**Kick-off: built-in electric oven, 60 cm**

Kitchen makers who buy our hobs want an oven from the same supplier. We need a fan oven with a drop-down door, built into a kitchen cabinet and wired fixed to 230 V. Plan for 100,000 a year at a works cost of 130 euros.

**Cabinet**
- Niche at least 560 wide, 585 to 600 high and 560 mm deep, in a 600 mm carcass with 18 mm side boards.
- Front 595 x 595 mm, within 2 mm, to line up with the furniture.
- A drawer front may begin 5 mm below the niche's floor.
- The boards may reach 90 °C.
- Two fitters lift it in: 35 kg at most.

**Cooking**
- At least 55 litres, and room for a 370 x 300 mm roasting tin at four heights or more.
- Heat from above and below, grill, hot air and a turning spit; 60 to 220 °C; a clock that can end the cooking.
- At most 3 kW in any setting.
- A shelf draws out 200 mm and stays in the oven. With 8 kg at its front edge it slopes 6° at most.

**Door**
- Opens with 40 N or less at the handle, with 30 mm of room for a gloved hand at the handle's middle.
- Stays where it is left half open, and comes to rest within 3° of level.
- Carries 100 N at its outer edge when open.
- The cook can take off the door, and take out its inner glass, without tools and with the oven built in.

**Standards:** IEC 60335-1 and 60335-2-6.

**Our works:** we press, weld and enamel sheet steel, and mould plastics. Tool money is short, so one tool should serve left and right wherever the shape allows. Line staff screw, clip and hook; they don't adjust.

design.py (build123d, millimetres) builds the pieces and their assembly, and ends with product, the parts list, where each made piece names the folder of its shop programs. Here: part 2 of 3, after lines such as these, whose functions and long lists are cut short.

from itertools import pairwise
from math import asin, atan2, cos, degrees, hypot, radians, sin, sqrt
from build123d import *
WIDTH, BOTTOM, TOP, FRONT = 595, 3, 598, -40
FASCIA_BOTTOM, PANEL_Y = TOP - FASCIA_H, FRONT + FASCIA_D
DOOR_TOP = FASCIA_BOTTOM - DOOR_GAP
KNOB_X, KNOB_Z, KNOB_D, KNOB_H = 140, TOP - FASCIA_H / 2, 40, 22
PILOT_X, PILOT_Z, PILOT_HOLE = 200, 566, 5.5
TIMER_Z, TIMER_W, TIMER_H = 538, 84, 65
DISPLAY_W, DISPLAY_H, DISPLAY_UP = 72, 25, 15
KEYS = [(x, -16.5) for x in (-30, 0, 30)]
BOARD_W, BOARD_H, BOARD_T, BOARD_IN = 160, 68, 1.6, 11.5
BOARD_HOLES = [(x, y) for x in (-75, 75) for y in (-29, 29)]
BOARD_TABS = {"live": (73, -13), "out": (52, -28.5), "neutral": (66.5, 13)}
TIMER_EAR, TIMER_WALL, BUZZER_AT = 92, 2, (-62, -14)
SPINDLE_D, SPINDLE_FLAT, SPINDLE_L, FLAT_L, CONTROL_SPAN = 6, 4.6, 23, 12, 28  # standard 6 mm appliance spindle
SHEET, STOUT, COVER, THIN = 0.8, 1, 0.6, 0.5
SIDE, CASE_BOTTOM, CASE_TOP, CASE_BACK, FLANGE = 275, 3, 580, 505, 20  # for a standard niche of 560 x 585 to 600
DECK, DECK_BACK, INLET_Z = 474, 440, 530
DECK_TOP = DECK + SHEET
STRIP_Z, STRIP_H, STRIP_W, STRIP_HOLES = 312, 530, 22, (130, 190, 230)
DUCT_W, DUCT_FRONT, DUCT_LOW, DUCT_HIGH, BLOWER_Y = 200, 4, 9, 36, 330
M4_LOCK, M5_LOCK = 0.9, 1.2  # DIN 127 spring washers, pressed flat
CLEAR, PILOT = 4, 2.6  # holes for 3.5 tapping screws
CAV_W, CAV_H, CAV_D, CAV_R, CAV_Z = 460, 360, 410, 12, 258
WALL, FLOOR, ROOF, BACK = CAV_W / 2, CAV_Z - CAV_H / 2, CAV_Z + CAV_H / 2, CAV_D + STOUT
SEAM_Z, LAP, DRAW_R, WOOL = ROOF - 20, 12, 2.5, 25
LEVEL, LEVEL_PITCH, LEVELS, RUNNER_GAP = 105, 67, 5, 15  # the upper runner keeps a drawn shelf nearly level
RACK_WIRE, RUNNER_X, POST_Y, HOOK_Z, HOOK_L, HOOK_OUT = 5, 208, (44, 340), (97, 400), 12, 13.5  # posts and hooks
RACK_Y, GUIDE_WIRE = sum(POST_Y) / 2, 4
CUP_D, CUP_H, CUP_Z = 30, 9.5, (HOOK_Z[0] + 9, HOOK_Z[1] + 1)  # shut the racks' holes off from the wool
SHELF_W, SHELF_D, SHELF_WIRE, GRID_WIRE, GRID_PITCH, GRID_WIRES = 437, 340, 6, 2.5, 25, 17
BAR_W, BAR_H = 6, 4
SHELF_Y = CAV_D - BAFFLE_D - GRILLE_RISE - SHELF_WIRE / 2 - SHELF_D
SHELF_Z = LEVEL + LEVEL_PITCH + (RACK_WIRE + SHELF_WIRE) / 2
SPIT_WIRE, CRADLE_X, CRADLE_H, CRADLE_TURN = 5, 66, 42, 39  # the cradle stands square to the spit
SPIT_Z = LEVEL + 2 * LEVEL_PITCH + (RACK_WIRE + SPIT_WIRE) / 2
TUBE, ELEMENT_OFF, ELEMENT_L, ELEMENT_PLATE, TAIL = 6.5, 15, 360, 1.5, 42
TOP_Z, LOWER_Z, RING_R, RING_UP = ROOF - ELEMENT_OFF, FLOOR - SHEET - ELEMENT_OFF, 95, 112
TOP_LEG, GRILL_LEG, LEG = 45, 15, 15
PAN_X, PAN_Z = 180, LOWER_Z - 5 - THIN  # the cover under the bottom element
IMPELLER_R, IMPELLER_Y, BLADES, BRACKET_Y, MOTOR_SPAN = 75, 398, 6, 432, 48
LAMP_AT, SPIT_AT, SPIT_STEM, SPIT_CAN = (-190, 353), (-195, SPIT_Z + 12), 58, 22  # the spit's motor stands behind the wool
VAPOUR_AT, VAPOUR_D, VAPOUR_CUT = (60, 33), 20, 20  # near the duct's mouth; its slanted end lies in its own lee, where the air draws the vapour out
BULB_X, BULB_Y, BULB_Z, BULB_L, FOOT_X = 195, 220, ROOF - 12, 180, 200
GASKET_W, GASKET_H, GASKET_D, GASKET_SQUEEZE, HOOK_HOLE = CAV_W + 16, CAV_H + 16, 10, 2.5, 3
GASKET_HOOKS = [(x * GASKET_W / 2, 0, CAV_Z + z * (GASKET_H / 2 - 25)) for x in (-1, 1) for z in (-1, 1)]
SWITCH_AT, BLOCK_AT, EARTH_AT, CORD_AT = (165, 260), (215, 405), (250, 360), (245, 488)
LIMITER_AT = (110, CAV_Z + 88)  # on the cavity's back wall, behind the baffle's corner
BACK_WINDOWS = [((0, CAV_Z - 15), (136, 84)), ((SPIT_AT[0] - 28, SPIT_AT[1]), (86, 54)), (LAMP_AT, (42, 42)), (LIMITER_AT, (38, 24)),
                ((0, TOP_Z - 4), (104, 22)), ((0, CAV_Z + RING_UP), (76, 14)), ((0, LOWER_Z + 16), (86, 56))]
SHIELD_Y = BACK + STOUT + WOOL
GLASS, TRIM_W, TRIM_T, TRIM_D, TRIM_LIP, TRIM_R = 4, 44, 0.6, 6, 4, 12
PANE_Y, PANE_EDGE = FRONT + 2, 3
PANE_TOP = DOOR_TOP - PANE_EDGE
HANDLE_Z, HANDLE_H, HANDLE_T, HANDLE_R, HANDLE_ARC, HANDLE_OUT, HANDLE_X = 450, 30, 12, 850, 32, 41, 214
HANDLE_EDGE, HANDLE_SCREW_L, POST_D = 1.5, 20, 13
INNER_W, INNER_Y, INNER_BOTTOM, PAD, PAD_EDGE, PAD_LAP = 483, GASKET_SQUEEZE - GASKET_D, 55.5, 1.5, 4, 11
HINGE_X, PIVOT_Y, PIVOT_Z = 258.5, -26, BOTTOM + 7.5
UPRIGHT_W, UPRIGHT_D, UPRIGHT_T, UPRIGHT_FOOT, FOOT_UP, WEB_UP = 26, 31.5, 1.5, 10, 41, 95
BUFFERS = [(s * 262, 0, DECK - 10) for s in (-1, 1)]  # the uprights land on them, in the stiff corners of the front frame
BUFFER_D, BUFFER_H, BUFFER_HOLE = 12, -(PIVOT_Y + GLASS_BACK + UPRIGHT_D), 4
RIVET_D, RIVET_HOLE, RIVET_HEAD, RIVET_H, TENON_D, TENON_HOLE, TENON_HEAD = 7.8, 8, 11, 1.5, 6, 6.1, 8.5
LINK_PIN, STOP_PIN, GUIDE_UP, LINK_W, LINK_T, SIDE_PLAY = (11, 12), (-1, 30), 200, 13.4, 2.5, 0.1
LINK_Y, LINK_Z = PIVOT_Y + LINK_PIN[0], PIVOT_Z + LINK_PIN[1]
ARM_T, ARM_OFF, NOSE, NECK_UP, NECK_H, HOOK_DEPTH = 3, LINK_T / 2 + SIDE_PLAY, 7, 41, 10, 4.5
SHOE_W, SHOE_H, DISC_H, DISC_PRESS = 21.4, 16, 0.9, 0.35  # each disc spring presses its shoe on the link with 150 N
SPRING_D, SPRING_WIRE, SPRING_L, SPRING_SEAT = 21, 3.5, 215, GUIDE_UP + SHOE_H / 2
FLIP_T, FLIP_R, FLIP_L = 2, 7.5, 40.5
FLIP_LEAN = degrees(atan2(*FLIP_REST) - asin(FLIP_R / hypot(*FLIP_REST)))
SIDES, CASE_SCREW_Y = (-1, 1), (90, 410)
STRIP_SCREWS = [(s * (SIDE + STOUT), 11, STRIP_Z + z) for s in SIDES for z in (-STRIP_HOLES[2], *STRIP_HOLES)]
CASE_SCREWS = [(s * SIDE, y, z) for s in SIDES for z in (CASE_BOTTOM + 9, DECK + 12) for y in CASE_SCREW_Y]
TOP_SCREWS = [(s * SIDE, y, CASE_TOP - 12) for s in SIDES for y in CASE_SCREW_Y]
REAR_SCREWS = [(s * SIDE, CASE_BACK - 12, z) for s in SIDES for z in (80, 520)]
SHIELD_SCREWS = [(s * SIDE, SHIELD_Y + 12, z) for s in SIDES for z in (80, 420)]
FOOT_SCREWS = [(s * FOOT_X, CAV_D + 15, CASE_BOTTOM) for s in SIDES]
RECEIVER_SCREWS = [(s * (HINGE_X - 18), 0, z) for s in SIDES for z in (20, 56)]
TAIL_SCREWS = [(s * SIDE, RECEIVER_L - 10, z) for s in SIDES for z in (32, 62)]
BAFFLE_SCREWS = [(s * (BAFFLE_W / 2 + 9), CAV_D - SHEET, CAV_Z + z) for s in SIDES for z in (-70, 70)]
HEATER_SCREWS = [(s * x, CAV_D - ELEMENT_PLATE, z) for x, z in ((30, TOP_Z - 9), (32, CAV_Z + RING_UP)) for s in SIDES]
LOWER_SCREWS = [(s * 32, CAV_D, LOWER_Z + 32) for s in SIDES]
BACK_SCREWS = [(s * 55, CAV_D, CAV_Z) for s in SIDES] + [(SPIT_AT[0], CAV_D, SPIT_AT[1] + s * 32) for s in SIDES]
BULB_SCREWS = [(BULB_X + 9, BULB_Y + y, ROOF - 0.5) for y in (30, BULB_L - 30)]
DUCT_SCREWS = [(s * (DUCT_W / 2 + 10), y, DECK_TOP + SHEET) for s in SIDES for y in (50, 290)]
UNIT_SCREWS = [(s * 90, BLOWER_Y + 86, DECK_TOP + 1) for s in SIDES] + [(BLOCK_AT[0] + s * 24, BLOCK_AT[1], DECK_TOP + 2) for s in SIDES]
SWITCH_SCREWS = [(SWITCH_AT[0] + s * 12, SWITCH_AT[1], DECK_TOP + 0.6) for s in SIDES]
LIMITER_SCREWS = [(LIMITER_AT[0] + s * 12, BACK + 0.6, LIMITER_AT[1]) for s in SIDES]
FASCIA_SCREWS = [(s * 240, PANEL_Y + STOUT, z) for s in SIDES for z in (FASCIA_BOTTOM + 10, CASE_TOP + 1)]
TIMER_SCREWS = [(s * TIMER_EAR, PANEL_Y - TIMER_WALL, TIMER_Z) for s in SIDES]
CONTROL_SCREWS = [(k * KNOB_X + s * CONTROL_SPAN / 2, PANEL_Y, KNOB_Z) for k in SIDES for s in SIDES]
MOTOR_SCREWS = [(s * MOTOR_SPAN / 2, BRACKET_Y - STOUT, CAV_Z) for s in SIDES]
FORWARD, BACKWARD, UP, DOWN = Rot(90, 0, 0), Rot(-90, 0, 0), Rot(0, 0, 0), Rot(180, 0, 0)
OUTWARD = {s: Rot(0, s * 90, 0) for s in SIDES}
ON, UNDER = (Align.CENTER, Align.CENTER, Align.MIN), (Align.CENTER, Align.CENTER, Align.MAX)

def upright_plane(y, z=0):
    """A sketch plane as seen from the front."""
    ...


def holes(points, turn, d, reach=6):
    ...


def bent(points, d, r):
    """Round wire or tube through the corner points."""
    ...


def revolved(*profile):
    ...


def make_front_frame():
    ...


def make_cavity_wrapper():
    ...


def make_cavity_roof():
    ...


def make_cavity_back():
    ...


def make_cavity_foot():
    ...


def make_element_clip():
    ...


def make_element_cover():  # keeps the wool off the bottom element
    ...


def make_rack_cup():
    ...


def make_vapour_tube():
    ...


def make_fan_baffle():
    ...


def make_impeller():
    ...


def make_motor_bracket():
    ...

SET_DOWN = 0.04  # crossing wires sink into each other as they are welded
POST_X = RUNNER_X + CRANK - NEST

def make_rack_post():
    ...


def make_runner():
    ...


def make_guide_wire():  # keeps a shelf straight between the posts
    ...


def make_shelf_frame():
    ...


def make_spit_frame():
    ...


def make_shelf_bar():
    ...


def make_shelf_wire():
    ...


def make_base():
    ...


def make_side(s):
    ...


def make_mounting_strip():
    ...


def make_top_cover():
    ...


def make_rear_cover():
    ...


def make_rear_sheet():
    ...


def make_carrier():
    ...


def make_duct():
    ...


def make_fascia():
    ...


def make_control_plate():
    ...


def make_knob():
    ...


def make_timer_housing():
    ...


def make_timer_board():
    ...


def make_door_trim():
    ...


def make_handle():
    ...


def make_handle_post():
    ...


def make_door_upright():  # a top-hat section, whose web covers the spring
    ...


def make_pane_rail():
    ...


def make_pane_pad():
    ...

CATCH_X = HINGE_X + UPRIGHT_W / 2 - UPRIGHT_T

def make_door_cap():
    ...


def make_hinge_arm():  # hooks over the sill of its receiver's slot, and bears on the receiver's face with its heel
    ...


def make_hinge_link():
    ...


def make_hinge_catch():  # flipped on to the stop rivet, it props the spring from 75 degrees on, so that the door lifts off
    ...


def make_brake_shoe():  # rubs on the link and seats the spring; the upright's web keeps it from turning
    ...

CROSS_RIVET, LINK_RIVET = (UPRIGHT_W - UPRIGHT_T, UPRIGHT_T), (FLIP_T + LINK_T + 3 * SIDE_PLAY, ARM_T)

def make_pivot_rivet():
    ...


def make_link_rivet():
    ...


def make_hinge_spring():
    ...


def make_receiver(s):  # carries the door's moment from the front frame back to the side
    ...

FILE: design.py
# ---- Bought: glass, seals and insulation

def make_outer_pane():
    with BuildPart() as pane:
        with BuildSketch(upright_plane(PANE_Y, (DOOR_TOP + BOTTOM) / 2)):
            RectangleRounded(WIDTH - 2 * PANE_EDGE, DOOR_TOP - BOTTOM - 2 * PANE_EDGE, 2)
        extrude(amount=-GLASS)
        holes([(s * HANDLE_X, PANE_Y, HANDLE_Z) for s in SIDES], FORWARD, 8)
    return pane.part


def make_plate(w, h, t):
    with BuildPart() as plate:
        Box(w, h, t, align=ON)
    return plate.part


def make_ring(outer, bore, height):
    return revolved((bore / 2, 0), (outer / 2, 0), (outer / 2, height), (bore / 2, height))


def make_trim_tape():
    with BuildPart() as tape:
        with BuildSketch(upright_plane(PANE_Y, (DOOR_TOP + BOTTOM) / 2)):
            Rectangle(WIDTH - 20, DOOR_TOP - BOTTOM - 20)
            with Locations((0, 25)):
                Rectangle(WIDTH - 70, DOOR_TOP - BOTTOM - 20, mode=Mode.SUBTRACT)
        extrude(amount=PANE_Y - FRONT - TRIM_T)
    return tape.part


def make_door_gasket():  # as high as it is when free; its hollow is left out
    with BuildPart() as gasket:
        with BuildSketch(upright_plane(0, CAV_Z)):
            RectangleRounded(GASKET_W + 8, GASKET_H + 8, 24)
            RectangleRounded(GASKET_W - 8, GASKET_H - 8, 16, mode=Mode.SUBTRACT)
        extrude(amount=GASKET_D)
        fillet(gasket.edges().group_by(Axis.Y)[0], 3.5)
        with Locations([Pos(p) * BACKWARD for p in GASKET_HOOKS]):
            add(revolved((0, 0), (1.4, 0), (1.4, STOUT), (2, STOUT), (0.8, 4), (0, 4)))
    return gasket.part


def make_door_buffer():
    head, neck = BUFFER_D / 2, BUFFER_HOLE / 2
    return revolved((0, BUFFER_H), (head - 0.5, BUFFER_H), (head, BUFFER_H - 0.5), (head, 0), (neck, 0), (neck, -STOUT), (neck + 0.6, -STOUT), (1, -4), (0, -4))


WOOL_W, WOOL_LOW, WOOL_HIGH = CAV_W + 2 * (SHEET + STOUT), PAN_Z, ROOF + SHEET + STOUT


def wool_section(grow, mode=Mode.ADD):
    return RectangleRounded(WOOL_W + 2 * grow, WOOL_HIGH - WOOL_LOW + 2 * grow, CAV_R + grow, mode=mode)


def make_wool_wrap(half):
    with BuildPart() as wrap:
        with BuildSketch(upright_plane(FLANGE + 1, (WOOL_LOW + WOOL_HIGH) / 2)):
            wool_section(WOOL)
            wool_section(0, Mode.SUBTRACT)
        extrude(amount=FLANGE + 1 - BACK)
        holes([(*VAPOUR_AT, ROOF)], UP, VAPOUR_D, 2 * WOOL)
        holes([(s * WALL, y, z) for s in SIDES for y in POST_Y for z in CUP_Z], OUTWARD[1], CUP_D + 2, CUP_H + 2)  # where cups and screws dent it
        holes(BULB_SCREWS, UP, 6, 11)
        split(bisect_by=Plane.XY.offset(CAV_Z), keep=half)
    return wrap.part


def make_wool_blanket():
    with BuildPart() as blanket:
        with BuildSketch(upright_plane(BACK + STOUT)):
            with Locations((0, (WOOL_LOW + WOOL_HIGH) / 2)):
                wool_section(WOOL)
            for at, size in BACK_WINDOWS:
                with Locations(at):
                    Rectangle(*size, mode=Mode.SUBTRACT)
        extrude(amount=-WOOL)
        holes(BAFFLE_SCREWS + BACK_SCREWS[2:], FORWARD, 6, 11)
        holes([(BULB_X, BACK, BULB_Z)], FORWARD, 5, 2 * WOOL)
        holes([(BULB_X, SHIELD_Y, BULB_Z)], FORWARD, 13, 3)
    return blanket.part


def make_tie_wire():
    with BuildPart() as tie:
        with BuildSketch(upright_plane(0, (WOOL_LOW + WOOL_HIGH) / 2)):
            wool_section(WOOL + 0.8)
            wool_section(WOOL, Mode.SUBTRACT)
        extrude(amount=0.8)
    return tie.part



def heater_loop(half):
    """A sheathed heater through one half of its corners, with an insulator and a 6.3 tab at each end."""
    x = half[0][0]
    path = [(x, TAIL - 12), *half]
    with BuildPart() as loop:
        add(bent([(-u, v, 0) for u, v in path] + [(u, v, 0) for u, v in path[::-1]], TUBE, 18))
        with Locations([(s * x, TAIL - 6) for s in SIDES]):
            Box(6.3, 12, 0.8)
    return loop.part


def make_top_element():
    with BuildPart() as element:
        add(heater_loop([(TOP_LEG, -30), (155, -30), (155, -ELEMENT_L)]))
        add(heater_loop([(GRILL_LEG, -60), (120, -60), (120, 35 - ELEMENT_L), (60, 35 - ELEMENT_L), (60, -105)]))
        with Locations(Pos(0, 0, -4) * FORWARD):
            Box(110, 20, ELEMENT_PLATE, align=ON)
        holes([(x, 0, z - TOP_Z) for x, _, z in HEATER_SCREWS[:2]], FORWARD, CLEAR)
    return element.part


def make_bottom_element():
    with BuildPart() as element:
        add(heater_loop([(LEG, -40), (170, -40), (170, -ELEMENT_L), (115, -ELEMENT_L), (115, -90), (60, -90), (60, -ELEMENT_L)]))
        with Locations(Pos(0, 0, 16) * BACKWARD):
            Box(82, 52, ELEMENT_PLATE, align=ON)
        with Locations((0, TAIL / 2)):  # earth tab
            Box(6.3, TAIL, 0.8)
        with Locations([Pos(x, 0, z - LOWER_Z) * BACKWARD for x, _, z in LOWER_SCREWS]):  # M4 nuts
            Cylinder(4, 5, align=ON)
            Cylinder(2, 5, align=ON, mode=Mode.SUBTRACT)
    return element.part


def make_ring_element():  # two turns, drawn as closed rings
    with BuildPart() as element:
        for s, out in zip(SIDES, (9, 17)):
            with Locations((0, 0, out)):
                Torus(RING_R, TUBE / 2)
            add(bent([(s * LEG, RING_UP, 12 - TAIL), (s * LEG, RING_UP, out), (s * LEG, RING_R - 1, out)], 6, 6))
            with Locations((s * LEG, RING_UP, 6 - TAIL)):
                Box(6.3, 0.8, 12)
        with Locations((0, RING_UP)):
            Box(78, 18, ELEMENT_PLATE, align=ON)
        holes([(x, RING_UP, 0) for x, _, _ in HEATER_SCREWS[2:]], UP, CLEAR)
    return element.part


def make_fan_motor():
    with BuildPart() as motor:
        with Locations((0, -10, -14)):
            Box(61, 64, 16, align=UNDER)
        with Locations((0, -36, -22)):
            Box(35, 34, 34)  # coil
            with Locations((-9, 0, -21), (9, 0, -21)):
                Box(6.3, 0.8, 8)
        with Locations((24, 15, -34)):  # earth tab
            Box(6.3, 0.8, 8)
        with Locations((0, 0, -22)):
            Cylinder(8, 40)  # bearings
        with GridLocations(MOTOR_SPAN, 1, 2, 1):
            Cylinder(4.5, 14, align=UNDER)
            Cylinder(2, 10, align=UNDER, mode=Mode.SUBTRACT)
        Cylinder(3.04, 40, align=UNDER, mode=Mode.SUBTRACT)
    return motor.part


SHOULDER = BRACKET_Y - IMPELLER_Y - 1


def make_fan_shaft():
    with BuildPart() as shaft:
        add(revolved((0, -39.9), (3, -39.9), (3, SHOULDER), (2.5, SHOULDER), (2.5, SHOULDER + 9), (0, SHOULDER + 9)))
        with Locations((0, 2.8, SHOULDER)):
            Box(6, 2, 10, align=ON, mode=Mode.SUBTRACT)
    return shaft.part


SPIT_AIM = Rot(0, CRADLE_TURN, 0)  # from the rear corner to the cradle; the spit, a loose accessory, is not in the oven
SPIT_TABS = [(x, y, -SPIT_STEM - SPIT_CAN - 4) for x, y in ((-9, 0), (9, 0), (0, 16))]  # live, neutral, earth


def make_spit_motor():
    with BuildPart() as motor:
        with Locations(SPIT_AIM):
            add(revolved((0, 10), (10, 10), (10, -20), (5, -24), (5, -SPIT_STEM), (24.5, -SPIT_STEM), (24.5, -SPIT_STEM - SPIT_CAN), (0, -SPIT_STEM - SPIT_CAN)))
        split(bisect_by=Plane.XY, keep=Keep.BOTTOM)
        Box(30, 78, STOUT, align=UNDER)
        with Locations([SPIT_AIM * Pos(p) for p in SPIT_TABS]):
            Box(6.3, 0.8, 8)
        with Locations(SPIT_AIM):
            Cylinder(5.6, 36, mode=Mode.SUBTRACT)
            Cylinder(3.6, SPIT_STEM + 7, align=UNDER, mode=Mode.SUBTRACT)
        holes([(0, z - SPIT_AT[1], 0) for _, _, z in BACK_SCREWS[2:]], UP, PILOT)
    return motor.part


def make_spit_socket():
    with BuildPart() as socket:
        add(revolved((0, -SPIT_STEM - 6.9), (3.5, -SPIT_STEM - 6.9), (3.5, -17.9), (5.5, -17.9), (5.5, 10), (0, 10)))
        Box(6.2, 6.2, 30, mode=Mode.SUBTRACT)  # takes a standard 6 mm square spit
    return socket.part

def make_blower():
    with BuildPart() as blower:
        for inset, mode in ((0, Mode.ADD), (1, Mode.SUBTRACT)):
            with BuildSketch(Plane.YZ):
                with Locations((40, 38)):
                    Circle(37 - inset)
                with Locations((-8, inset)):  # the outlet reaches into the duct
                    Rectangle(48, DUCT_HIGH - 1 - 2 * inset, align=Align.MIN)
            extrude(amount=DUCT_W / 2 - 0.5 - inset, both=True, mode=mode)
        with Locations((0, 30, 52)):  # inlet
            Box(DUCT_W - 3, 50, 30, align=(Align.CENTER, Align.MIN, Align.MIN), mode=Mode.SUBTRACT)
        with Locations((0, 47)):
            Box(DUCT_W - 1, 94, 1, align=ON)
        with Locations((DUCT_W / 2 + 16, 42, 38)):
            Box(34, 61, 64)  # motor
            with Locations((21, -9, 0), (21, 9, 0)):
                Box(8, 6.3, 0.8)
        holes([(x, y - BLOWER_Y, 0) for x, y, _ in UNIT_SCREWS[:2]], UP, CLEAR)
        holes([(0, 40, 38)], OUTWARD[1], 5.1, DUCT_W / 2 + 10)
    return blower.part


def make_blower_rotor():
    with BuildPart() as rotor:
        with PolarLocations(26, 12):
            Box(8, 0.8, DUCT_W - 10, rotation=(0, 0, 30))
        with Locations([(0, 0, s * (DUCT_W / 2 - 5)) for s in SIDES]):
            Cylinder(30, 1)
        Cylinder(2.5, DUCT_W + 19.8)
    return rotor.part


SELECTOR_TABS = [(s * 9, 15, -12 - 10 * k) for s in SIDES for k in range(5)]
THERMOSTAT_TABS = [(s * 10, 18, -21) for s in SIDES]


def make_control(size, tabs):
    """Selector or thermostat: a switch body with two M4 threads in its face, and tabs on top."""
    with BuildPart() as body:
        Box(*size, align=UNDER)
        fillet(body.edges().filter_by(Axis.Z), 3)
        with Locations(tabs):
            Box(6.3, 16, 0.8)
        holes([(s * CONTROL_SPAN / 2, 0, 0) for s in SIDES], UP, 4, 6.5)
        holes([(0, 0, 0)], UP, SPINDLE_D + 0.1, 12)
    return body.part


def make_spindle():
    with BuildPart() as spindle:
        with Locations((0, 0, SPINDLE_L)):
            Cylinder(SPINDLE_D / 2, SPINDLE_L + 11.9, align=UNDER)
        with Locations((0, SPINDLE_FLAT, SPINDLE_L)):
            Box(SPINDLE_D, SPINDLE_D, FLAT_L, align=UNDER, mode=Mode.SUBTRACT)
    return spindle.part


def make_bulb_clip():
    with BuildPart() as clip:
        with BuildSketch(Plane.XZ):
            with Locations((1.5, 0)):
                Rectangle(12.5, 0.5, align=(Align.MIN, Align.MAX))
                Rectangle(0.5, ROOF - BULB_Z, align=(Align.MIN, Align.MAX))
            with Locations((0, BULB_Z - ROOF)):
                Circle(2)
                Circle(1.5, mode=Mode.SUBTRACT)
        extrude(amount=5, both=True)
        holes([(9, 0, 0)], UP, CLEAR)
    return clip.part


def make_disc_switch(reset=False):
    with BuildPart() as switch:
        with BuildSketch():
            SlotOverall(32, 8)
        extrude(amount=0.6)
        Cylinder(8, 11, align=ON)
        with GridLocations(12, 1, 2, 1):
            Box(0.8, 6.3, 20, align=ON)
        if reset:
            Cylinder(1.5, 17, align=ON)
        else:  # the changeover's third tab
            with Locations((0, 6)):
                Box(6.3, 0.8, 20, align=ON)
        holes([(s * 12, 0, 0) for s in SIDES], UP, 3.4)
    return switch.part


def make_terminal_block():
    with BuildPart() as block:
        Box(58, 14, 2, align=ON)
        Box(38, 24, 16, align=ON)
        with Locations((0, 0, 16)), GridLocations(12, 12, 3, 2):
            Cylinder(3, 2, align=ON)  # clamp screws
        holes([(s * 24, 0, 0) for s in SIDES], UP, CLEAR)
    return block.part


def make_earth_stud():
    return revolved((0, 0), (2.75, 0), (2.75, 0.8), (2, 0.8), (2, 10), (0, 10))


def make_grommet():
    return revolved((2.5, 1.8), (6, 1.8), (6, 0), (4, 0), (4, -0.6), (6, -0.6), (5, -2.8), (2.5, -2.8))


def make_earth_tag():
    with BuildPart() as tag:
        Cylinder(4, 0.8, align=ON)
        with Locations((0, 9)):
            Box(4, 14, 0.8, align=ON)
        with Locations(Pos(0, 13, 2.5) * FORWARD):
            Cylinder(2.2, 10)
        Hole(2.15)
    return tag.part


def make_cord_grip():
    with BuildPart() as grip:
        add(revolved((4.6, -12), (7, -12), (8.4, -0.8), (7.85, -0.8), (7.85, 0), (4.6, 0)))
        Box(20, 14.1, 30, mode=Mode.INTERSECT)
        add(make_ring(18.9, 9.2, 8))
    return grip.part


def make_lamp_holder():
    with BuildPart() as holder:
        add(revolved((0, -52), (14, -52), (14, -26), (17, -26), (17, -10), (18.4, -1), (17, -1), (17, 0), (23, 0), (23, 1), (16, 1), (16, -25), (7, -25), (7, -47), (0, -47)))
        with Locations((-6, 0, -56), (6, 0, -56)):
            Box(0.8, 6.3, 8)
    return holder.part


def make_lamp_bulb():  # E14
    return revolved((0, -47), (7, -47), (7, -20), (11, -12), (11, -5), (6, 2), (0, 2))


def make_lamp_glass():
    return revolved((13, -8), (16, -8), (16, 1), (21, 1), (21, 5), (17, 5), (17, 17), (12, 22), (0, 22), (0, 19), (10, 19), (13, 16))


def make_pilot_lamp():
    with BuildPart() as lamp:
        add(revolved((0, 1.2), (2, 1), (3.1, 0), (2.7, 0), (2.7, -1), (3.1, -1), (2.6, -5), (2.6, -32), (0, -32)))
        with Locations((-1.8, 0, -35), (1.8, 0, -35)):
            Box(0.5, 2.8, 6)
    return lamp.part


# ---- Bought: fasteners

def make_screw(d, length, head, height, point=0.5):
    with BuildPart() as screw:
        add(revolved((0, -length), (max(d / 2 - point / 2, 0.3), -length), (d / 2, point - length), (d / 2, 0), (head / 2, 0), (head / 2, height / 2), (head / 3, height), (0, height)))
        with Locations(Pos(0, 0, height), Pos(0, 0, height) * Rot(0, 0, 90)):
            Box(d, d / 4, height / 2, align=UNDER, mode=Mode.SUBTRACT)
    return screw.part


def make_disc_spring():  # DIN 2093 C 16, as high as it is when free
    return revolved((8, 0), (8, 0.4), (4.1, DISC_H), (4.1, DISC_H - 0.4))


def make_nut(d, flats, height):
    with BuildPart() as nut:
        with BuildSketch():
            RegularPolygon(flats / 2, 6, major_radius=False)
            Circle(d / 2, mode=Mode.SUBTRACT)
        extrude(amount=height)
    return nut.part


def make_rod(d, length):
    return revolved((0, 0), (d / 2, 0), (d / 2, length), (0, length))


def each(name, last, first=1):
    return [f"{name}-{k}" for k in range(first, last + 1)]


def one(*names):
    return [f"{name}-1" for name in names]


if __name__ == "__main__":
    tapping, small_tapping = make_screw(3.5, 9.5, 6.6, 2.9, 2.8), make_screw(2.9, 9.5, 5.5, 2.4, 2.3)
    m4_screw, handle_screw = make_screw(4, 6, 8, 3.1), make_screw(5, HANDLE_SCREW_L, 9.5, 3.7)
    foot, clip, strip, post, runner, grid_wire = make_cavity_foot(), make_element_clip(), make_mounting_strip(), make_rack_post(), make_runner(), make_shelf_wire()
    knob, spindle, bulb_clip, m4_lock, m5_lock = make_knob(), make_spindle(), make_bulb_clip(), make_ring(7.6, 4.1, M4_LOCK), make_ring(9.2, 5.1, M5_LOCK)
    upright, arm, link, spring, pad, handle_post = make_door_upright(), make_hinge_arm(), make_hinge_link(), make_hinge_spring(), make_pane_pad(), make_handle_post()
    rivet, catch, shoe, cup, guide_wire = make_pivot_rivet(), make_hinge_catch(), make_brake_shoe(), make_rack_cup(), make_guide_wire()
    key_pad = make_rod(10, BOARD_IN - SHEET - TIMER_WALL)  # 12 high when free; drawn as squeezed

    turned = {-1: Rot(0, 0, 180), 1: UP}
    on_wall, on_bracket = Pos(0, CAV_D, CAV_Z) * FORWARD, Pos(0, BRACKET_Y, CAV_Z) * FORWARD
    lamp, spit = Pos(LAMP_AT[0], CAV_D, LAMP_AT[1]) * FORWARD, Pos(SPIT_AT[0], BACK, SPIT_AT[1]) * FORWARD
    selector, thermostat = (Pos(s * KNOB_X, PANEL_Y + STOUT, KNOB_Z) * FORWARD for s in SIDES)
    timer, blower = Pos(0, FRONT, TIMER_Z) * FORWARD, Pos(0, BLOWER_Y, DECK_TOP)
    board = timer * Pos(0, 0, -BOARD_IN - BOARD_T)
    shelf, edgewise = Pos(0, SHELF_Y, SHELF_Z), Plane.YZ.location
    inner_top, behind_posts = PANE_TOP - PAD_EDGE, [Pos(s * HANDLE_X, PANE_Y + GLASS, HANDLE_Z) * BACKWARD for s in SIDES]
    earths = [Pos(*EARTH_AT, DECK_TOP), Pos(215, PANEL_Y + STOUT, 528) * BACKWARD, Pos(FOOT_X, BACK + STOUT, 19) * BACKWARD * Rot(0, 0, 90)]  # casing, panel, the cavity's cool foot
    pivots, guides = ([Pos(s * HINGE_X, y, z) for s in SIDES] for y, z in ((PIVOT_Y, PIVOT_Z), (LINK_Y, LINK_Z + GUIDE_UP)))
    across, flip_x = Pos(UPRIGHT_W / 2, 0) * OUTWARD[1], HINGE_X - ARM_OFF - FLIP_T / 2
    facing = {1: edgewise, -1: Rot(0, 0, 180) * edgewise}

    assembly = Compound(children=[
        Pos() * make_front_frame(),  # Front frame-1
        Pos() * make_cavity_wrapper(),  # Cavity wrapper-1
        Pos() * make_cavity_roof(),  # Cavity roof-1
        Pos() * make_cavity_back(),  # Cavity back-1
        *[Pos(s * FOOT_X, BACK, CASE_BOTTOM + SHEET) * foot for s in SIDES],  # Cavity foot
        Pos(0, CAV_D - ELEMENT_L, ROOF) * clip,  # Element clip-1
        Pos(0, BACK - ELEMENT_L, FLOOR - SHEET) * turned[-1] * clip,  # Element clip-2
        Pos() * make_element_cover(),  # Element cover-1
        *[Pos(s * (WALL + SHEET), y, z) * OUTWARD[s] * cup for s in SIDES for y in POST_Y for z in CUP_Z],  # Rack cup
        Pos(*VAPOUR_AT, ROOF + SHEET) * make_vapour_tube(),  # Vapour tube-1
        Pos() * make_receiver(-1),  # Left receiver-1
        Pos() * make_receiver(1),  # Right receiver-1
        *[Pos(p) * FORWARD * tapping for p in RECEIVER_SCREWS],  # Receiver screw
        Pos(0, CAV_D, TOP_Z) * make_top_element(),  # Top and grill element-1
        Pos(0, BACK, LOWER_Z) * make_bottom_element(),  # Bottom element-1
        *[Pos(p) * FORWARD * m4_screw for p in LOWER_SCREWS],  # Bottom screw
        on_wall * make_ring_element(),  # Ring element-1
        *[Pos(p) * FORWARD * tapping for p in HEATER_SCREWS],  # Element screw
        Pos() * make_motor_bracket(),  # Motor bracket-1
        on_bracket * make_fan_motor(),  # Fan motor-1
        on_bracket * make_fan_shaft(),  # Fan motor shaft-1
        *[Pos(p) * FORWARD * m4_lock for p in MOTOR_SCREWS],  # Motor washer
        *[Pos(p) * FORWARD * Pos(0, 0, M4_LOCK) * m4_screw for p in MOTOR_SCREWS],  # Motor screw
        *[on_bracket * Pos(0, 0, SHOULDER + z) * make_ring(10, 5.3, 1) for z in (0, 1 + SHEET)],  # Impeller washer
        on_bracket * Pos(0, 0, SHOULDER + 1) * make_impeller(),  # Impeller-1
        on_bracket * Pos(0, 0, SHOULDER + 2 + SHEET) * make_nut(5, 8, 4.7),  # Impeller nut-1
        spit * make_spit_motor(),  # Spit motor-1
        spit * SPIT_AIM * make_spit_socket(),  # Spit motor socket-1
        *[Pos(p) * FORWARD * tapping for p in BACK_SCREWS],  # Back screw
        on_wall * make_fan_baffle(),  # Fan baffle-1
        *[Pos(p) * FORWARD * tapping for p in BAFFLE_SCREWS],  # Baffle screw
        lamp * make_lamp_holder(),  # Oven lamp holder-1
        lamp * make_lamp_bulb(),  # Oven lamp bulb-1
        lamp * make_lamp_glass(),  # Oven lamp glass-1
        Pos(BULB_X, BULB_Y, BULB_Z) * BACKWARD * make_rod(3, BULB_L),  # Sensor-1
        *[Pos(BULB_X, y, ROOF) * bulb_clip for _, y, _ in BULB_SCREWS],  # Sensor clip
        *[Pos(p) * DOWN * tapping for p in BULB_SCREWS],  # Sensor screw
        Pos() * make_wool_wrap(Keep.BOTTOM),  # Lower insulation-1
        Pos() * make_wool_wrap(Keep.TOP),  # Upper insulation-1
        Pos() * make_wool_blanket(),  # Rear insulation-1
        *[Pos(0, y) * make_tie_wire() for y in (110, 270)],  # Tie wire
        Pos() * make_rear_sheet(),  # Rear sheet-1
        Pos() * make_door_gasket(),  # Door gasket-1
        *[Pos(p) * FORWARD * make_door_buffer() for p in BUFFERS],  # Door buffer
        *[Pos(s * POST_X, y) * turned[s] * post for s in SIDES for y in POST_Y],  # Rack post
        *[Pos(s * RUNNER_X, RACK_Y, LEVEL + k * LEVEL_PITCH + up) * turned[s] * runner for s in SIDES for k in range(LEVELS) for up in (0, RUNNER_GAP)],  # Runner
        *[Pos(s * (POST_X - (RACK_WIRE - GUIDE_WIRE) / 2), RACK_Y, SHELF_Z + (k - 1) * LEVEL_PITCH) * FORWARD * guide_wire for s in SIDES for k in range(LEVELS)],  # Guide wire
        shelf * make_shelf_frame(),  # Shelf frame-1
        shelf * Pos(0, SHELF_D / 2, (SHELF_WIRE - BAR_H) / 2) * OUTWARD[1] * make_shelf_bar(),  # Shelf bar-1
        *[shelf * Pos(0, SHELF_D / 2, (SHELF_WIRE + GRID_WIRE) / 2 - SET_DOWN) * at * FORWARD * grid_wire for at in GridLocations(GRID_PITCH, 1, GRID_WIRES, 1)],  # Shelf wire
        Pos(0, SHELF_Y, SPIT_Z) * make_spit_frame(),  # Spit frame-1
        Pos() * make_base(),  # Base-1
        *[Pos(p) * DOWN * tapping for p in FOOT_SCREWS],  # Foot screw
        Pos() * make_side(-1),  # Left side-1
        Pos() * make_side(1),  # Right side-1
        Pos(-SIDE, 0, STRIP_Z) * Rot(0, 180, 0) * strip,  # Mounting strip-1
        Pos(SIDE, 0, STRIP_Z) * strip,  # Mounting strip-2
        Pos() * make_top_cover(),  # Top cover-1
        Pos() * make_rear_cover(),  # Rear cover-1
        *[Pos(p) * OUTWARD[1 if p[0] > 0 else -1] * tapping for p in STRIP_SCREWS],  # Strip screw
        *[Pos(p) * OUTWARD[1 if p[0] > 0 else -1] * tapping for p in CASE_SCREWS + TAIL_SCREWS],  # Casing screw
        *[Pos(p) * OUTWARD[1 if p[0] > 0 else -1] * small_tapping for p in SHIELD_SCREWS + TOP_SCREWS + REAR_SCREWS],  # Cover screw
        Pos() * make_carrier(),  # Carrier-1
        Pos() * make_duct(),  # Duct-1
        blower * make_blower(),  # Blower-1
        blower * Pos(0, 40, 38) * OUTWARD[1] * make_blower_rotor(),  # Blower rotor-1
        Pos(*BLOCK_AT, DECK_TOP) * make_terminal_block(),  # Terminal block-1
        *[Pos(p) * tapping for p in DUCT_SCREWS + UNIT_SCREWS],  # Carrier screw
        Pos(LIMITER_AT[0], BACK, LIMITER_AT[1]) * BACKWARD * make_disc_switch(reset=True),  # Thermal limiter-1
        *[Pos(p) * BACKWARD * small_tapping for p in LIMITER_SCREWS],  # Limiter screw
        Pos(*SWITCH_AT, DECK_TOP) * make_disc_switch(),  # Blower switch-1
        *[Pos(p) * small_tapping for p in SWITCH_SCREWS],  # Switch screw
        *[at * make_earth_stud() for at in earths],  # Earth stud
        *[at * make_ring(12, 6.4, 1.6) for at in earths],  # Earth seat
        *[at * Pos(0, 0, 1.6) * make_earth_tag() for at in earths],  # Earth tag
        *[at * Pos(0, 0, 2.4) * m4_lock for at in earths],  # Earth washer
        *[at * Pos(0, 0, 2.4 + M4_LOCK) * make_nut(4, 7, 3.2) for at in earths],  # Earth nut
        Pos(BULB_X, SHIELD_Y + THIN, BULB_Z) * BACKWARD * make_grommet(),  # Grommet-1
        Pos(CORD_AT[0], CASE_BACK, CORD_AT[1]) * BACKWARD * make_cord_grip(),  # Cord grip-1
        Pos() * make_control_plate(),  # Control plate-1
        Pos() * make_fascia(),  # Fascia-1
        *[Pos(p) * BACKWARD * tapping for p in FASCIA_SCREWS],  # Fascia screw
        selector * make_control((40, 30, 62), SELECTOR_TABS),  # Selector-1
        selector * spindle,  # Selector spindle-1
        thermostat * make_control((44, 36, 30), THERMOSTAT_TABS),  # Thermostat-1
        thermostat * spindle,  # Thermostat spindle-1
        *[Pos(p) * FORWARD * m4_screw for p in CONTROL_SCREWS],  # Control screw
        *[Pos(s * KNOB_X, FRONT - 1, KNOB_Z) * FORWARD * knob for s in SIDES],  # Knob
        *[Pos(s * KNOB_X, FRONT + 7, KNOB_Z) * FORWARD * make_ring(10.1, 9.3, 5) for s in SIDES],  # Knob ring

        Pos(PILOT_X, FRONT, PILOT_Z) * FORWARD * make_pilot_lamp(),  # Pilot lamp-1
        timer * make_timer_housing(),  # Timer housing-1
        timer * Pos(0, DISPLAY_UP, -1) * make_plate(DISPLAY_W, DISPLAY_H, 1),  # Display window-1
        board * make_timer_board(),  # Timer board-1
        *[board * Pos(x, y, BOARD_T) * key_pad for x, y in KEYS],  # Key pad
        *[board * Pos(p) * DOWN * small_tapping for p in BOARD_HOLES],  # Board screw
        *[Pos(p) * FORWARD * tapping for p in TIMER_SCREWS],  # Timer screw
        *[at * upright for at in pivots],  # Door upright
        Pos() * make_pane_rail(),  # Pane rail-1
        *[Pos(s * (HINGE_X + ARM_OFF + ARM_T / 2) - ARM_T / 2, PIVOT_Y, PIVOT_Z) * edgewise * arm for s in SIDES],  # Hinge arm
        *[Pos(s * HINGE_X, LINK_Y, LINK_Z) * edgewise * link for s in SIDES],  # Hinge link
        *[Pos(s * flip_x, LINK_Y, LINK_Z) * Rot(-FLIP_LEAN, 0, 0) * edgewise * catch for s in SIDES],  # Hinge catch
        *[Pos(s * HINGE_X, LINK_Y, LINK_Z + SPRING_SEAT) * spring for s in SIDES],  # Hinge spring
        *[at * facing[s] * Pos(0, 0, LINK_T / 2) * shoe for at in guides for s in SIDES],  # Brake shoe
        *[at * facing[s] * Pos(0, 0, UPRIGHT_W / 2 - UPRIGHT_T) * DOWN * make_disc_spring() for at in guides for s in SIDES],  # Disc spring
        *[Pos(s * (HINGE_X + ARM_OFF - LINK_RIVET[0]), LINK_Y, LINK_Z) * OUTWARD[-s] * make_link_rivet() for s in SIDES],  # Link rivet
        *[at * across * rivet for at in guides],  # Guide rivet
        *[at * across * rivet for at in pivots],  # Pivot rivet
        *[at * Pos(0, *STOP_PIN) * across * rivet for at in pivots],  # Stop rivet
        *[Pos(s * CATCH_X, PIVOT_Y, PIVOT_Z) * OUTWARD[-s] * make_ring(11, RIVET_HOLE, 7) for s in SIDES],  # Pivot spacer
        Pos() * make_outer_pane(),  # Outer pane-1
        Pos() * make_trim_tape(),  # Trim tape-1
        Pos() * make_door_trim(),  # Door trim-1
        Pos(0, PANE_Y, HANDLE_Z) * make_handle(),  # Handle-1
        *[Pos(s * HANDLE_X, PANE_Y, HANDLE_Z) * FORWARD * turned[s] * handle_post for s in SIDES],  # Handle post
        *[at * make_ring(15, 5.3, 1) for at in behind_posts],  # Glass washer
        *[at * Pos(0, 0, 1) * make_ring(15, 5.3, 1) for at in behind_posts],  # Handle washer
        *[at * Pos(0, 0, 2) * m5_lock for at in behind_posts],  # Handle lock washer
        *[at * Pos(0, 0, 2 + M5_LOCK) * handle_screw for at in behind_posts],  # Handle screw
        Pos(0, INNER_Y, (INNER_BOTTOM + inner_top) / 2) * FORWARD * make_plate(INNER_W, inner_top - INNER_BOTTOM, GLASS),  # Inner pane-1
        *[Pos(s * INNER_W / 2, INNER_Y - GLASS / 2, z) * turned[-s] * turn * pad for z, turn in ((INNER_BOTTOM, UP), (inner_top, DOWN)) for s in SIDES],  # Pane pad
        Pos(0, 0, PANE_TOP) * make_door_cap(),  # Door cap-1
    ])

    def made(material, finish, *names, **more):
        return {name: {"folder": name.lower().replace(" ", "_"), "material": material, "finish": finish, **more} for name in names}

    def bought(what, *names, **more):
        return {name: {"bought": what, **more} for name in names}

    def thread(d, pitch, start, end, male=False):
        return {"male": male, "d": d, "pitch": pitch, "from": start, "to": end}

    def m4_pair(span):
        return [thread(4, 0.7, (s * span / 2, 0, 0), (s * span / 2, 0, -6)) for s in SIDES]

    def put(copies, way, travel=700):
        return {"put": copies, "from": way, "travel": travel}

    def earthed(k, way):
        return [put([f"Earth {part}-{k}"], way) for part in ("seat", "tag", "washer", "nut")]

    def joined(how, base, *copies):
        return [[base, copy, how] for copy in copies]

    def hinge(name, at, axis, **more):
        return {"name": name, "type": "hinge", "on": "oven", "moves": name, "at": at, "axis": axis, **more}

    LEFT, RIGHT, FORE, AFT, ABOVE, BELOW = (-1, 0, 0), (1, 0, 0), (0, -1, 0), (0, 1, 0), (0, 0, 1), (0, 0, -1)
    heater = {"material": "stainless steel 321", "finish": "dark grey steel"}
    fan_motor, spit_motor = "oven fan motor, shaded pole, 230 V 25 W, class H, earth tab, long flatted shaft", "turnspit gear motor 230 V 4 W, 2.5 rpm, class H, earth tab, on a stainless stand-off tube with a slanted corner plate"
    blower_unit, lamp_unit = "cross-flow cooling fan 230 V 20 W, rotor 60 x 190", "snap-in oven light E14, 230 V 15 W, 300 C"
    selector_unit, thermostat_unit = "oven selector switch, 10 positions with detent, 16 A 250 V", "capillary thermostat 50-250 C, 16 A 250 V"
    steel, spit_axis = {"material": "zinc steel", "finish": "zinc steel"}, (-sin(radians(CRADLE_TURN)), cos(radians(CRADLE_TURN)), 0)
    handle_fixings = ("Handle post", "Glass washer", "Handle washer", "Handle lock washer", "Handle screw")
    hands, catches = {1: "left link", 2: "right link"}, {1: "left catch", 2: "right catch"}
    receivers = {1: "Left receiver-1", 2: "Right receiver-1"}

    def lead(colour, *points, d=2.8):
        p = [Vector(q) for q in points]
        ways = [(b - a).normalized() for a, b in zip(p[:1] + p[:-1], p[1:] + p[-1:])]
        return {"d": d, "finish": colour, "through": [["oven", q, way] for q, way in zip(p, ways)]}

    def tips(x, y, z, apart):
        return [Vector(x + s * apart, y, z) for s in SIDES]

    # Wired fixed to a circuit with a 16 A breaker, so without a plug or fuse of its own; the leads are silicone, 1.5 mm2 and 0.75 mm2,
    # glass-braided and with nickel receptacles at heaters and limiter. No terminal takes more than two of them.
    # The harness, in which each pair of tabs is (live, neutral) or (in, out)
    LIVE, SWITCHED, NEUTRAL, EARTH, LOOM_Z, DROP_Y = "brown rubber", "red rubber", "blue rubber", "green rubber", CASE_TOP - 10, 490
    rise, back = Vector(0, 0, 8), Vector(0, 14, 0)
    cam = [(selector * Pos(x, y + 8, z)).position for x, y, z in SELECTOR_TABS]
    stat = [(thermostat * Pos(x, y + 8, z)).position for x, y, z in THERMOSTAT_TABS]
    tab = {name: (board * Pos(at)).position for name, at in BOARD_TABS.items()}
    pole = [Vector(BLOCK_AT[0] + x, BLOCK_AT[1] - 12, DECK_TOP + 8) for x in (0, -12, 12)]
    limiter, pilot = tips(LIMITER_AT[0], BACK + 20, LIMITER_AT[1], 6), tips(PILOT_X, FRONT + 38, PILOT_Z, 1.8)
    cold, hot, common = *tips(*SWITCH_AT, DECK_TOP + 20, 6), Vector(SWITCH_AT[0], SWITCH_AT[1] + 6, DECK_TOP + 20)
    blow = [Vector(DUCT_W / 2 + 41, BLOWER_Y + 42 + s * 9, DECK_TOP + 38) for s in SIDES]
    top, grill, ring = (tips(0, CAV_D + TAIL, z, x) for x, z in ((TOP_LEG, TOP_Z), (GRILL_LEG, TOP_Z), (LEG, CAV_Z + RING_UP)))
    lower = [*tips(0, BACK + TAIL, LOWER_Z, LEG), Vector(0, BACK + TAIL, LOWER_Z)]
    fan = [*tips(0, BRACKET_Y + 47, CAV_Z - 36, 9), Vector(24, BRACKET_Y + 38, CAV_Z + 15)]
    light, turnspit = tips(LAMP_AT[0], CAV_D + 60, LAMP_AT[1], 6), [(spit * SPIT_AIM * Pos(x, y, z - 4)).position for x, y, z in SPIT_TABS]
    earth, cord = [(at * Pos(0, 18, 4.1)).position for at in earths], Vector(CORD_AT[0], CASE_BACK - 35, CORD_AT[1])
    feeds = zip(cam[:5] + cam[8:], (-235, -205, -150, -160, -140, -120, -130), (turnspit, light, fan, lower, ring, top, grill))

    def looped(colour, k, *units):
        return [lead(colour, a[k], a[k] + back, ((a[k].X + b[k].X) / 2 + 20, DROP_Y + 4, (a[k].Z + b[k].Z) / 2 - 10), b[k] + back, b[k]) for a, b in pairwise(units)]

    harness = [
        lead("black rubber", cord + (0, 110, -40), cord + (0, 60, 0), cord + (0, 30, 0), cord, d=9.2),
        *[lead(colour, cord, p + (0, 44, 0), p + (0, 24, 0)) for colour, p in zip((LIVE, NEUTRAL), pole)],
        lead(EARTH, cord, cord + (0, -15, 20), pole[2] + (10, 45, 25), pole[2] + (0, 35, 10), pole[2] + (0, 24, 0)),  # slack, so that it is the last core to pull taut
        lead(EARTH, pole[2], pole[2] + (4, -12, 0), earth[0] + (-12, 8, 6), earth[0] + (0, 8, 2), earth[0]),
        lead(EARTH, earth[0], earth[0] + (0, 8, 10), (250, 330, 510), (240, 60, 500), earth[1] + (0, 14, -10), earth[1]),
        lead(EARTH, pole[2], pole[2] + (4, -12, 10), (232, 400, 510), (225, 455, 500), (215, 470, 400), (185, 470, 60), (170, 450, 13), (168, 428, 13), earth[2] - (10, 0, 0), earth[2]),
        # enamel insulates, so the bottom element and both motors have earth leads; the other heaters' screws cut into the cavity's steel
        lead(EARTH, earth[2], earth[2] - (12, 0, 0), (150, 428, 12), (120, 450, 12), (30, 475, 35), lower[2] + back, lower[2]),
        *looped(EARTH, 2, lower, fan, turnspit),
        lead(LIVE, pole[0], pole[0] + (0, -12, 10), (205, 400, 510), (180, 455, 500), (140, 470, 400), limiter[1] + back, limiter[1]),
        lead(LIVE, limiter[0], limiter[0] + back, (125, 470, 400), (160, 460, 500), (155, 400, 545), (140, 150, 530), tab["live"] + 4 * back, tab["live"]),
        # the blower runs with the lamp, in every mode; its switch changes over to the mains when warm, so that it runs on and feeds nothing back
        lead(SWITCHED, cam[1], cam[1] + rise, (-100, 90, LOOM_Z), (100, 220, 540), cold + 2 * rise, cold),
        lead(LIVE, pole[0], pole[0] - back, (200, 300, 510), hot + 2 * rise, hot),
        lead(SWITCHED, common, common + 2 * rise, blow[0] + (16, -20, 0), blow[0] + (10, 0, 0), blow[0]),
        lead(SWITCHED, tab["out"], tab["out"] + 4 * back, (-60, 40, LOOM_Z - 10), cam[5] + rise + (10, 0, 0), cam[5]),
        *[lead(SWITCHED, cam[6 + k], cam[6 + k] + rise, (0, 30 + 6 * k, LOOM_Z), stat[k] + rise + (0, 4 * k, 0), stat[k]) for k in (0, 1)],
        lead(SWITCHED, stat[1], stat[1] + rise, pilot[0] + (-14, 20, 6), pilot[0] + back, pilot[0], d=2),
        *[lead(SWITCHED, start, start + rise, (x, 70, LOOM_Z), (x, 430, LOOM_Z - 30), (x, DROP_Y - 10, DECK), (x, DROP_Y, end[0].Z + 30), end[0] + back, end[0]) for start, x, end in feeds],
        lead(NEUTRAL, pole[1], pole[1] - back, blow[1] + (12, 0, 0), blow[1]),
        lead(NEUTRAL, blow[1], blow[1] + (14, 0, 6), (185, 300, 525), (160, 150, 520), tab["neutral"] + 4 * back, tab["neutral"]),
        lead(NEUTRAL, tab["neutral"], tab["neutral"] + 4 * back, pilot[1] + (-30, 45, -6), pilot[1] + back, pilot[1], d=2),
        lead(NEUTRAL, pole[1], pole[1] - back, (170, 400, 500), (150, 460, 490), top[1] + back + (20, 0, 10), top[1]),
        *looped(NEUTRAL, 1, top, grill, ring, lower, fan, turnspit, light),
        lead("stainless steel", (KNOB_X, PANEL_Y + 31, KNOB_Z), (KNOB_X + 10, 60, KNOB_Z), (175, 300, 535), (175, 440, 520), (BULB_X, 475, BULB_Z + 25),
             (BULB_X, SHIELD_Y + 15, BULB_Z), (BULB_X, SHIELD_Y, BULB_Z), (BULB_X, BULB_Y + BULB_L, BULB_Z), d=1.5),  # the capillary, without its sleeve and its spare coil
    ]

    product = {
        "name": "Built-in 60 cm fan oven",
        "yearly": 100000,
        "pieces": {
            # the enamelled pieces are of the enamelling grade DC01EK
            **made("steel DC01", "black enamel", "Front frame"),
            **made("steel DC01", "dark grey enamel", "Cavity wrapper", "Cavity roof", "Cavity back", "Cavity foot", "Element clip", "Element cover", "Rack cup", "Fan baffle"),
            **made("mild steel S235", "dark grey enamel", "Vapour tube"),
            **made("galvanised steel DX51D", "zinc steel", "Base", "Left side", "Right side", "Top cover", "Rear cover", "Rear sheet", "Carrier", "Duct", "Control plate", "Motor bracket"),
            **made("steel DC01", "black paint", "Mounting strip", "Door upright", "Pane rail"),
            **made("stainless steel 430", "stainless steel", "Fascia", "Door trim", "Impeller"),
            **made("structural steel S355", "chrome", "Rack post", "Runner", "Guide wire", "Shelf frame", "Shelf bar", "Shelf wire", "Spit frame"),
            **made("structural steel S355", "zinc steel", "Hinge arm", "Hinge link", "Hinge catch", "Left receiver", "Right receiver"),
            # the rivets' shoulders are packed with high-temperature grease; the brake stays dry
            **made("case-hardening steel 16MnCr5", "blackened steel", "Pivot rivet", "Guide rivet", "Stop rivet", folder="pivot_rivet", set=True),
            **made("case-hardening steel 16MnCr5", "blackened steel", "Link rivet", set=True),
            **made("PPS-GF40", "black plastic", "Brake shoe"),
            **made("spring steel", "blackened steel", "Hinge spring"),
            **made("aluminium 6063-T6", "aluminium", "Handle"),
            **made("PA6-GF30", "black plastic", "Handle post", "Door cap"),
            **made("silicone", "black rubber", "Pane pad"),
            **made("PC-ABS", "chrome", "Knob"),
            **made("PC V0", "black plastic", "Timer housing"),
            **made("FR4", "green", "Timer board"),
            **bought("toughened grey glass 589 x 468 x 4, two holes, ground edges", "Outer pane", material="glass", finish="smoked glass", grams=2750),
            **bought("toughened heat-reflecting glass 483 x 415 x 4, ground edges", "Inner pane", material="glass", finish="clear", grams=2000),
            **bought("grey display filter 72 x 25 x 1", "Display window", material="PC", finish="#5d6b76 plastic", grams=2),
            **bought("silicone foam bonding tape 25 x 1.4, 200 C", "Trim tape", material="silicone foam", finish="black rubber", grams=35),
            # a wall this thin takes 0.005 N a mm of length for each mm of squeeze: 5.2 N m about the pivot
            **bought("hollow silicone oven door gasket 8 x 10, wall 0.6, 50 Shore A, joined, with corner hooks, 280 C", "Door gasket", material="silicone", finish="black rubber", grams=55),
            **bought("push-in silicone buffer 12 x 2.5 for a 4 mm hole, 50 Shore A, 250 C", "Door buffer", material="silicone", finish="black rubber", grams=0.4),
            **bought("foil-faced stone wool 25 mm, 700 C, strip 390 x 900", "Lower insulation", material="stone wool", finish="aluminium", grams=390),
            **bought("foil-faced glass wool 25 mm, strip 390 x 860", "Upper insulation", material="glass wool", finish="aluminium", grams=360),
            **bought("foil-faced glass wool 25 mm, mat 513 x 432", "Rear insulation", material="glass wool", finish="aluminium", grams=200),
            **bought("galvanised binding wire 0.8", "Tie wire", material="zinc steel", finish="zinc steel", grams=8),
            **bought("conductive foam pad 10 round x 12, self-adhesive", "Key pad", material="foam", finish="grey", grams=0.2),
            **bought("tubular heating element, top and grill, 230 V 1000 + 1500 W", "Top and grill element", grams=620, **heater),
            **bought("tubular heating element, bottom, with earth tab, 230 V 1200 W", "Bottom element", grams=420, **heater,
                     threads=[thread(4, 0.7, (x, 0, z - LOWER_Z), (x, 5, z - LOWER_Z)) for x, _, z in LOWER_SCREWS]),
            **bought("tubular heating element, ring, 230 V 2000 W", "Ring element", grams=230, **heater),
            **bought(fan_motor, "Fan motor", material="electrical steel", finish="grey steel", grams=550, threads=m4_pair(MOTOR_SPAN)),
            **bought(fan_motor, "Fan motor shaft", material="steel", finish="steel", grams=17, threads=[thread(5, 0.8, (0, 0, SHOULDER), (0, 0, SHOULDER + 9), True)]),
            **bought("stainless hexagon nut M5, left-hand", "Impeller nut", material="stainless steel", finish="stainless steel", grams=1.2, threads=[thread(5, 0.8, (0, 0, 0), (0, 0, 4.7))]),
            **bought(spit_motor, "Spit motor", material="zinc steel", finish="zinc steel", grams=130),
            **bought(spit_motor, "Spit motor socket", material="stainless steel", finish="stainless steel", grams=20),
            **bought(blower_unit, "Blower", material="zinc steel", finish="zinc steel", grams=650),
            **bought(blower_unit, "Blower rotor", material="aluminium", finish="aluminium", grams=80),
            **bought(lamp_unit, "Oven lamp holder", material="ceramic", finish="white ceramic", grams=36),
            **bought(lamp_unit, "Oven lamp bulb", material="glass", finish="clear glass", grams=9),
            **bought(lamp_unit, "Oven lamp glass", material="glass", finish="clear glass", grams=28),
            **bought(selector_unit, "Selector", material="PBT-GF30 V0", finish="black plastic", grams=70, threads=m4_pair(CONTROL_SPAN)),
            **bought(selector_unit, "Selector spindle", material="zinc steel", finish="zinc steel", grams=6),
            **bought(thermostat_unit, "Thermostat", material="ceramic", finish="white ceramic", grams=65, threads=m4_pair(CONTROL_SPAN)),
            **bought(thermostat_unit, "Thermostat spindle", material="zinc steel", finish="zinc steel", grams=6),
            # one unit with the thermostat: once the panel is on, it is pushed in from behind, through grommet, wool and wall, into its clips
            **bought("sensing phial 3 x 180 at the end of the capillary", "Sensor", material="stainless steel", finish="stainless steel", grams=8),
            **bought("stainless stand-off spring clip for a 3 mm phial", "Sensor clip", material="stainless steel", finish="stainless steel", grams=1),
            **bought("ceramic bimetal thermal cut-out, 320 C, opens when hot, hand reset, 16 A 250 V", "Thermal limiter", material="steatite ceramic", finish="white ceramic", grams=6),
            **bought("bimetal fan switch, changes over at 60 C, 10 A 250 V", "Blower switch", material="phenolic", finish="black plastic", grams=6),
            **bought("snap-in neon pilot lamp 5.5 mm, 230 V, red", "Pilot lamp", material="PC", finish="#6e1a1a plastic", grams=2),
            **bought("mains terminal block, 3 poles, 2.5 mm2, 450 V 24 A", "Terminal block", material="PA6", finish="white plastic", grams=20),
            **bought("crimp ring terminal M4, 1.5 to 4 mm2", "Earth tag", material="copper", finish="tin", grams=1),
            **bought("snap-in cord grip for a hole of 15.9 x 14.3 and a cord of 9.2", "Cord grip", material="PA6", finish="black plastic", grams=3),
            **bought("silicone grommet for an 8 mm hole, 8 x 5, 0.5 to 0.6 mm panel", "Grommet", material="silicone", finish="black rubber", grams=0.5),
            **bought("steel spacer sleeve 8 x 11 x 7", "Pivot spacer", grams=2.5, **steel),
            **bought("disc spring DIN 2093 C, 16 x 8.2 x 0.4, 154 N", "Disc spring", material="spring steel 51CrV4", finish="phosphated, dark grey", grams=0.47, flexible=True),
            **bought("vulcanised fibre washer 5.3 x 15 x 1", "Glass washer", material="vulcanised fibre", finish="black plastic", grams=0.2),
            **bought("large or penny washer ISO7093 M5, 15 x 1, zinc steel", "Handle washer", grams=1.2, **steel),
            **bought("spring lock washer M4, DIN 127 B, 4.1 x 7.6 x 0.9", "Motor washer", "Earth washer", grams=0.2, **steel),
            **bought("spring lock washer M5, DIN 127 B, 5.1 x 9.2 x 1.2", "Handle lock washer", grams=0.4, **steel),
            **bought("compression ring for a knob's slit stem, 9.3 x 5", "Knob ring", material="spring steel", finish="blackened steel", grams=0.4),
            **bought("TAPPING 3.5x9.5", "Receiver screw", "Element screw", "Back screw", "Baffle screw", "Sensor screw", "Foot screw", "Strip screw", "Casing screw", "Carrier screw", "Fascia screw", "Timer screw"),
            **bought("TAPPING 2.9x9.5", "Cover screw", "Switch screw", "Limiter screw", "Board screw"),
            **bought("ISO7045 M4x6", "Bottom screw", "Motor screw", "Control screw"),
            **bought("ISO7045 M5x20", "Handle screw"),
            **bought("ISO7089 M5", "Impeller washer"),
            **bought("ISO7089 M6", "Earth seat"),
            **bought("weld stud M4 x 10, ISO 13918 PT, steel 4.8, copper plated", "Earth stud", grams=1.1, threads=[thread(4, 0.7, (0, 0, 0.8), (0, 0, 10), True)], **steel),
            **bought("ISO4032 M4", "Earth nut"),
        },
        "bodies": {
            "oven": one("Front frame"),
            "door": one("Pane rail", "Outer pane", "Trim tape", "Door trim", "Handle", "Inner pane", "Door cap") + each("Pane pad", 4) + each("Brake shoe", 4) + each("Disc spring", 4)
            + [c for name in ("Door upright", "Hinge spring", "Guide rivet", "Pivot rivet", "Pivot spacer", "Stop rivet", *handle_fixings) for c in each(name, 2)],
            **{body: [f"Hinge link-{k}"] for k, body in hands.items()},
            **{body: [f"Hinge catch-{k}"] for k, body in catches.items()},
            "spit frame": one("Spit frame"),
            "shelf": one("Shelf frame", "Shelf bar") + each("Shelf wire", GRID_WIRES),
            "mode": ["Selector spindle-1", "Knob-1", "Knob ring-1"],
            "heat": ["Thermostat spindle-1", "Knob-2", "Knob ring-2"],
            "fan": one("Fan motor shaft", "Impeller", "Impeller nut") + each("Impeller washer", 2),
            "blower": one("Blower rotor"),
            "spit": one("Spit motor socket"),
        },
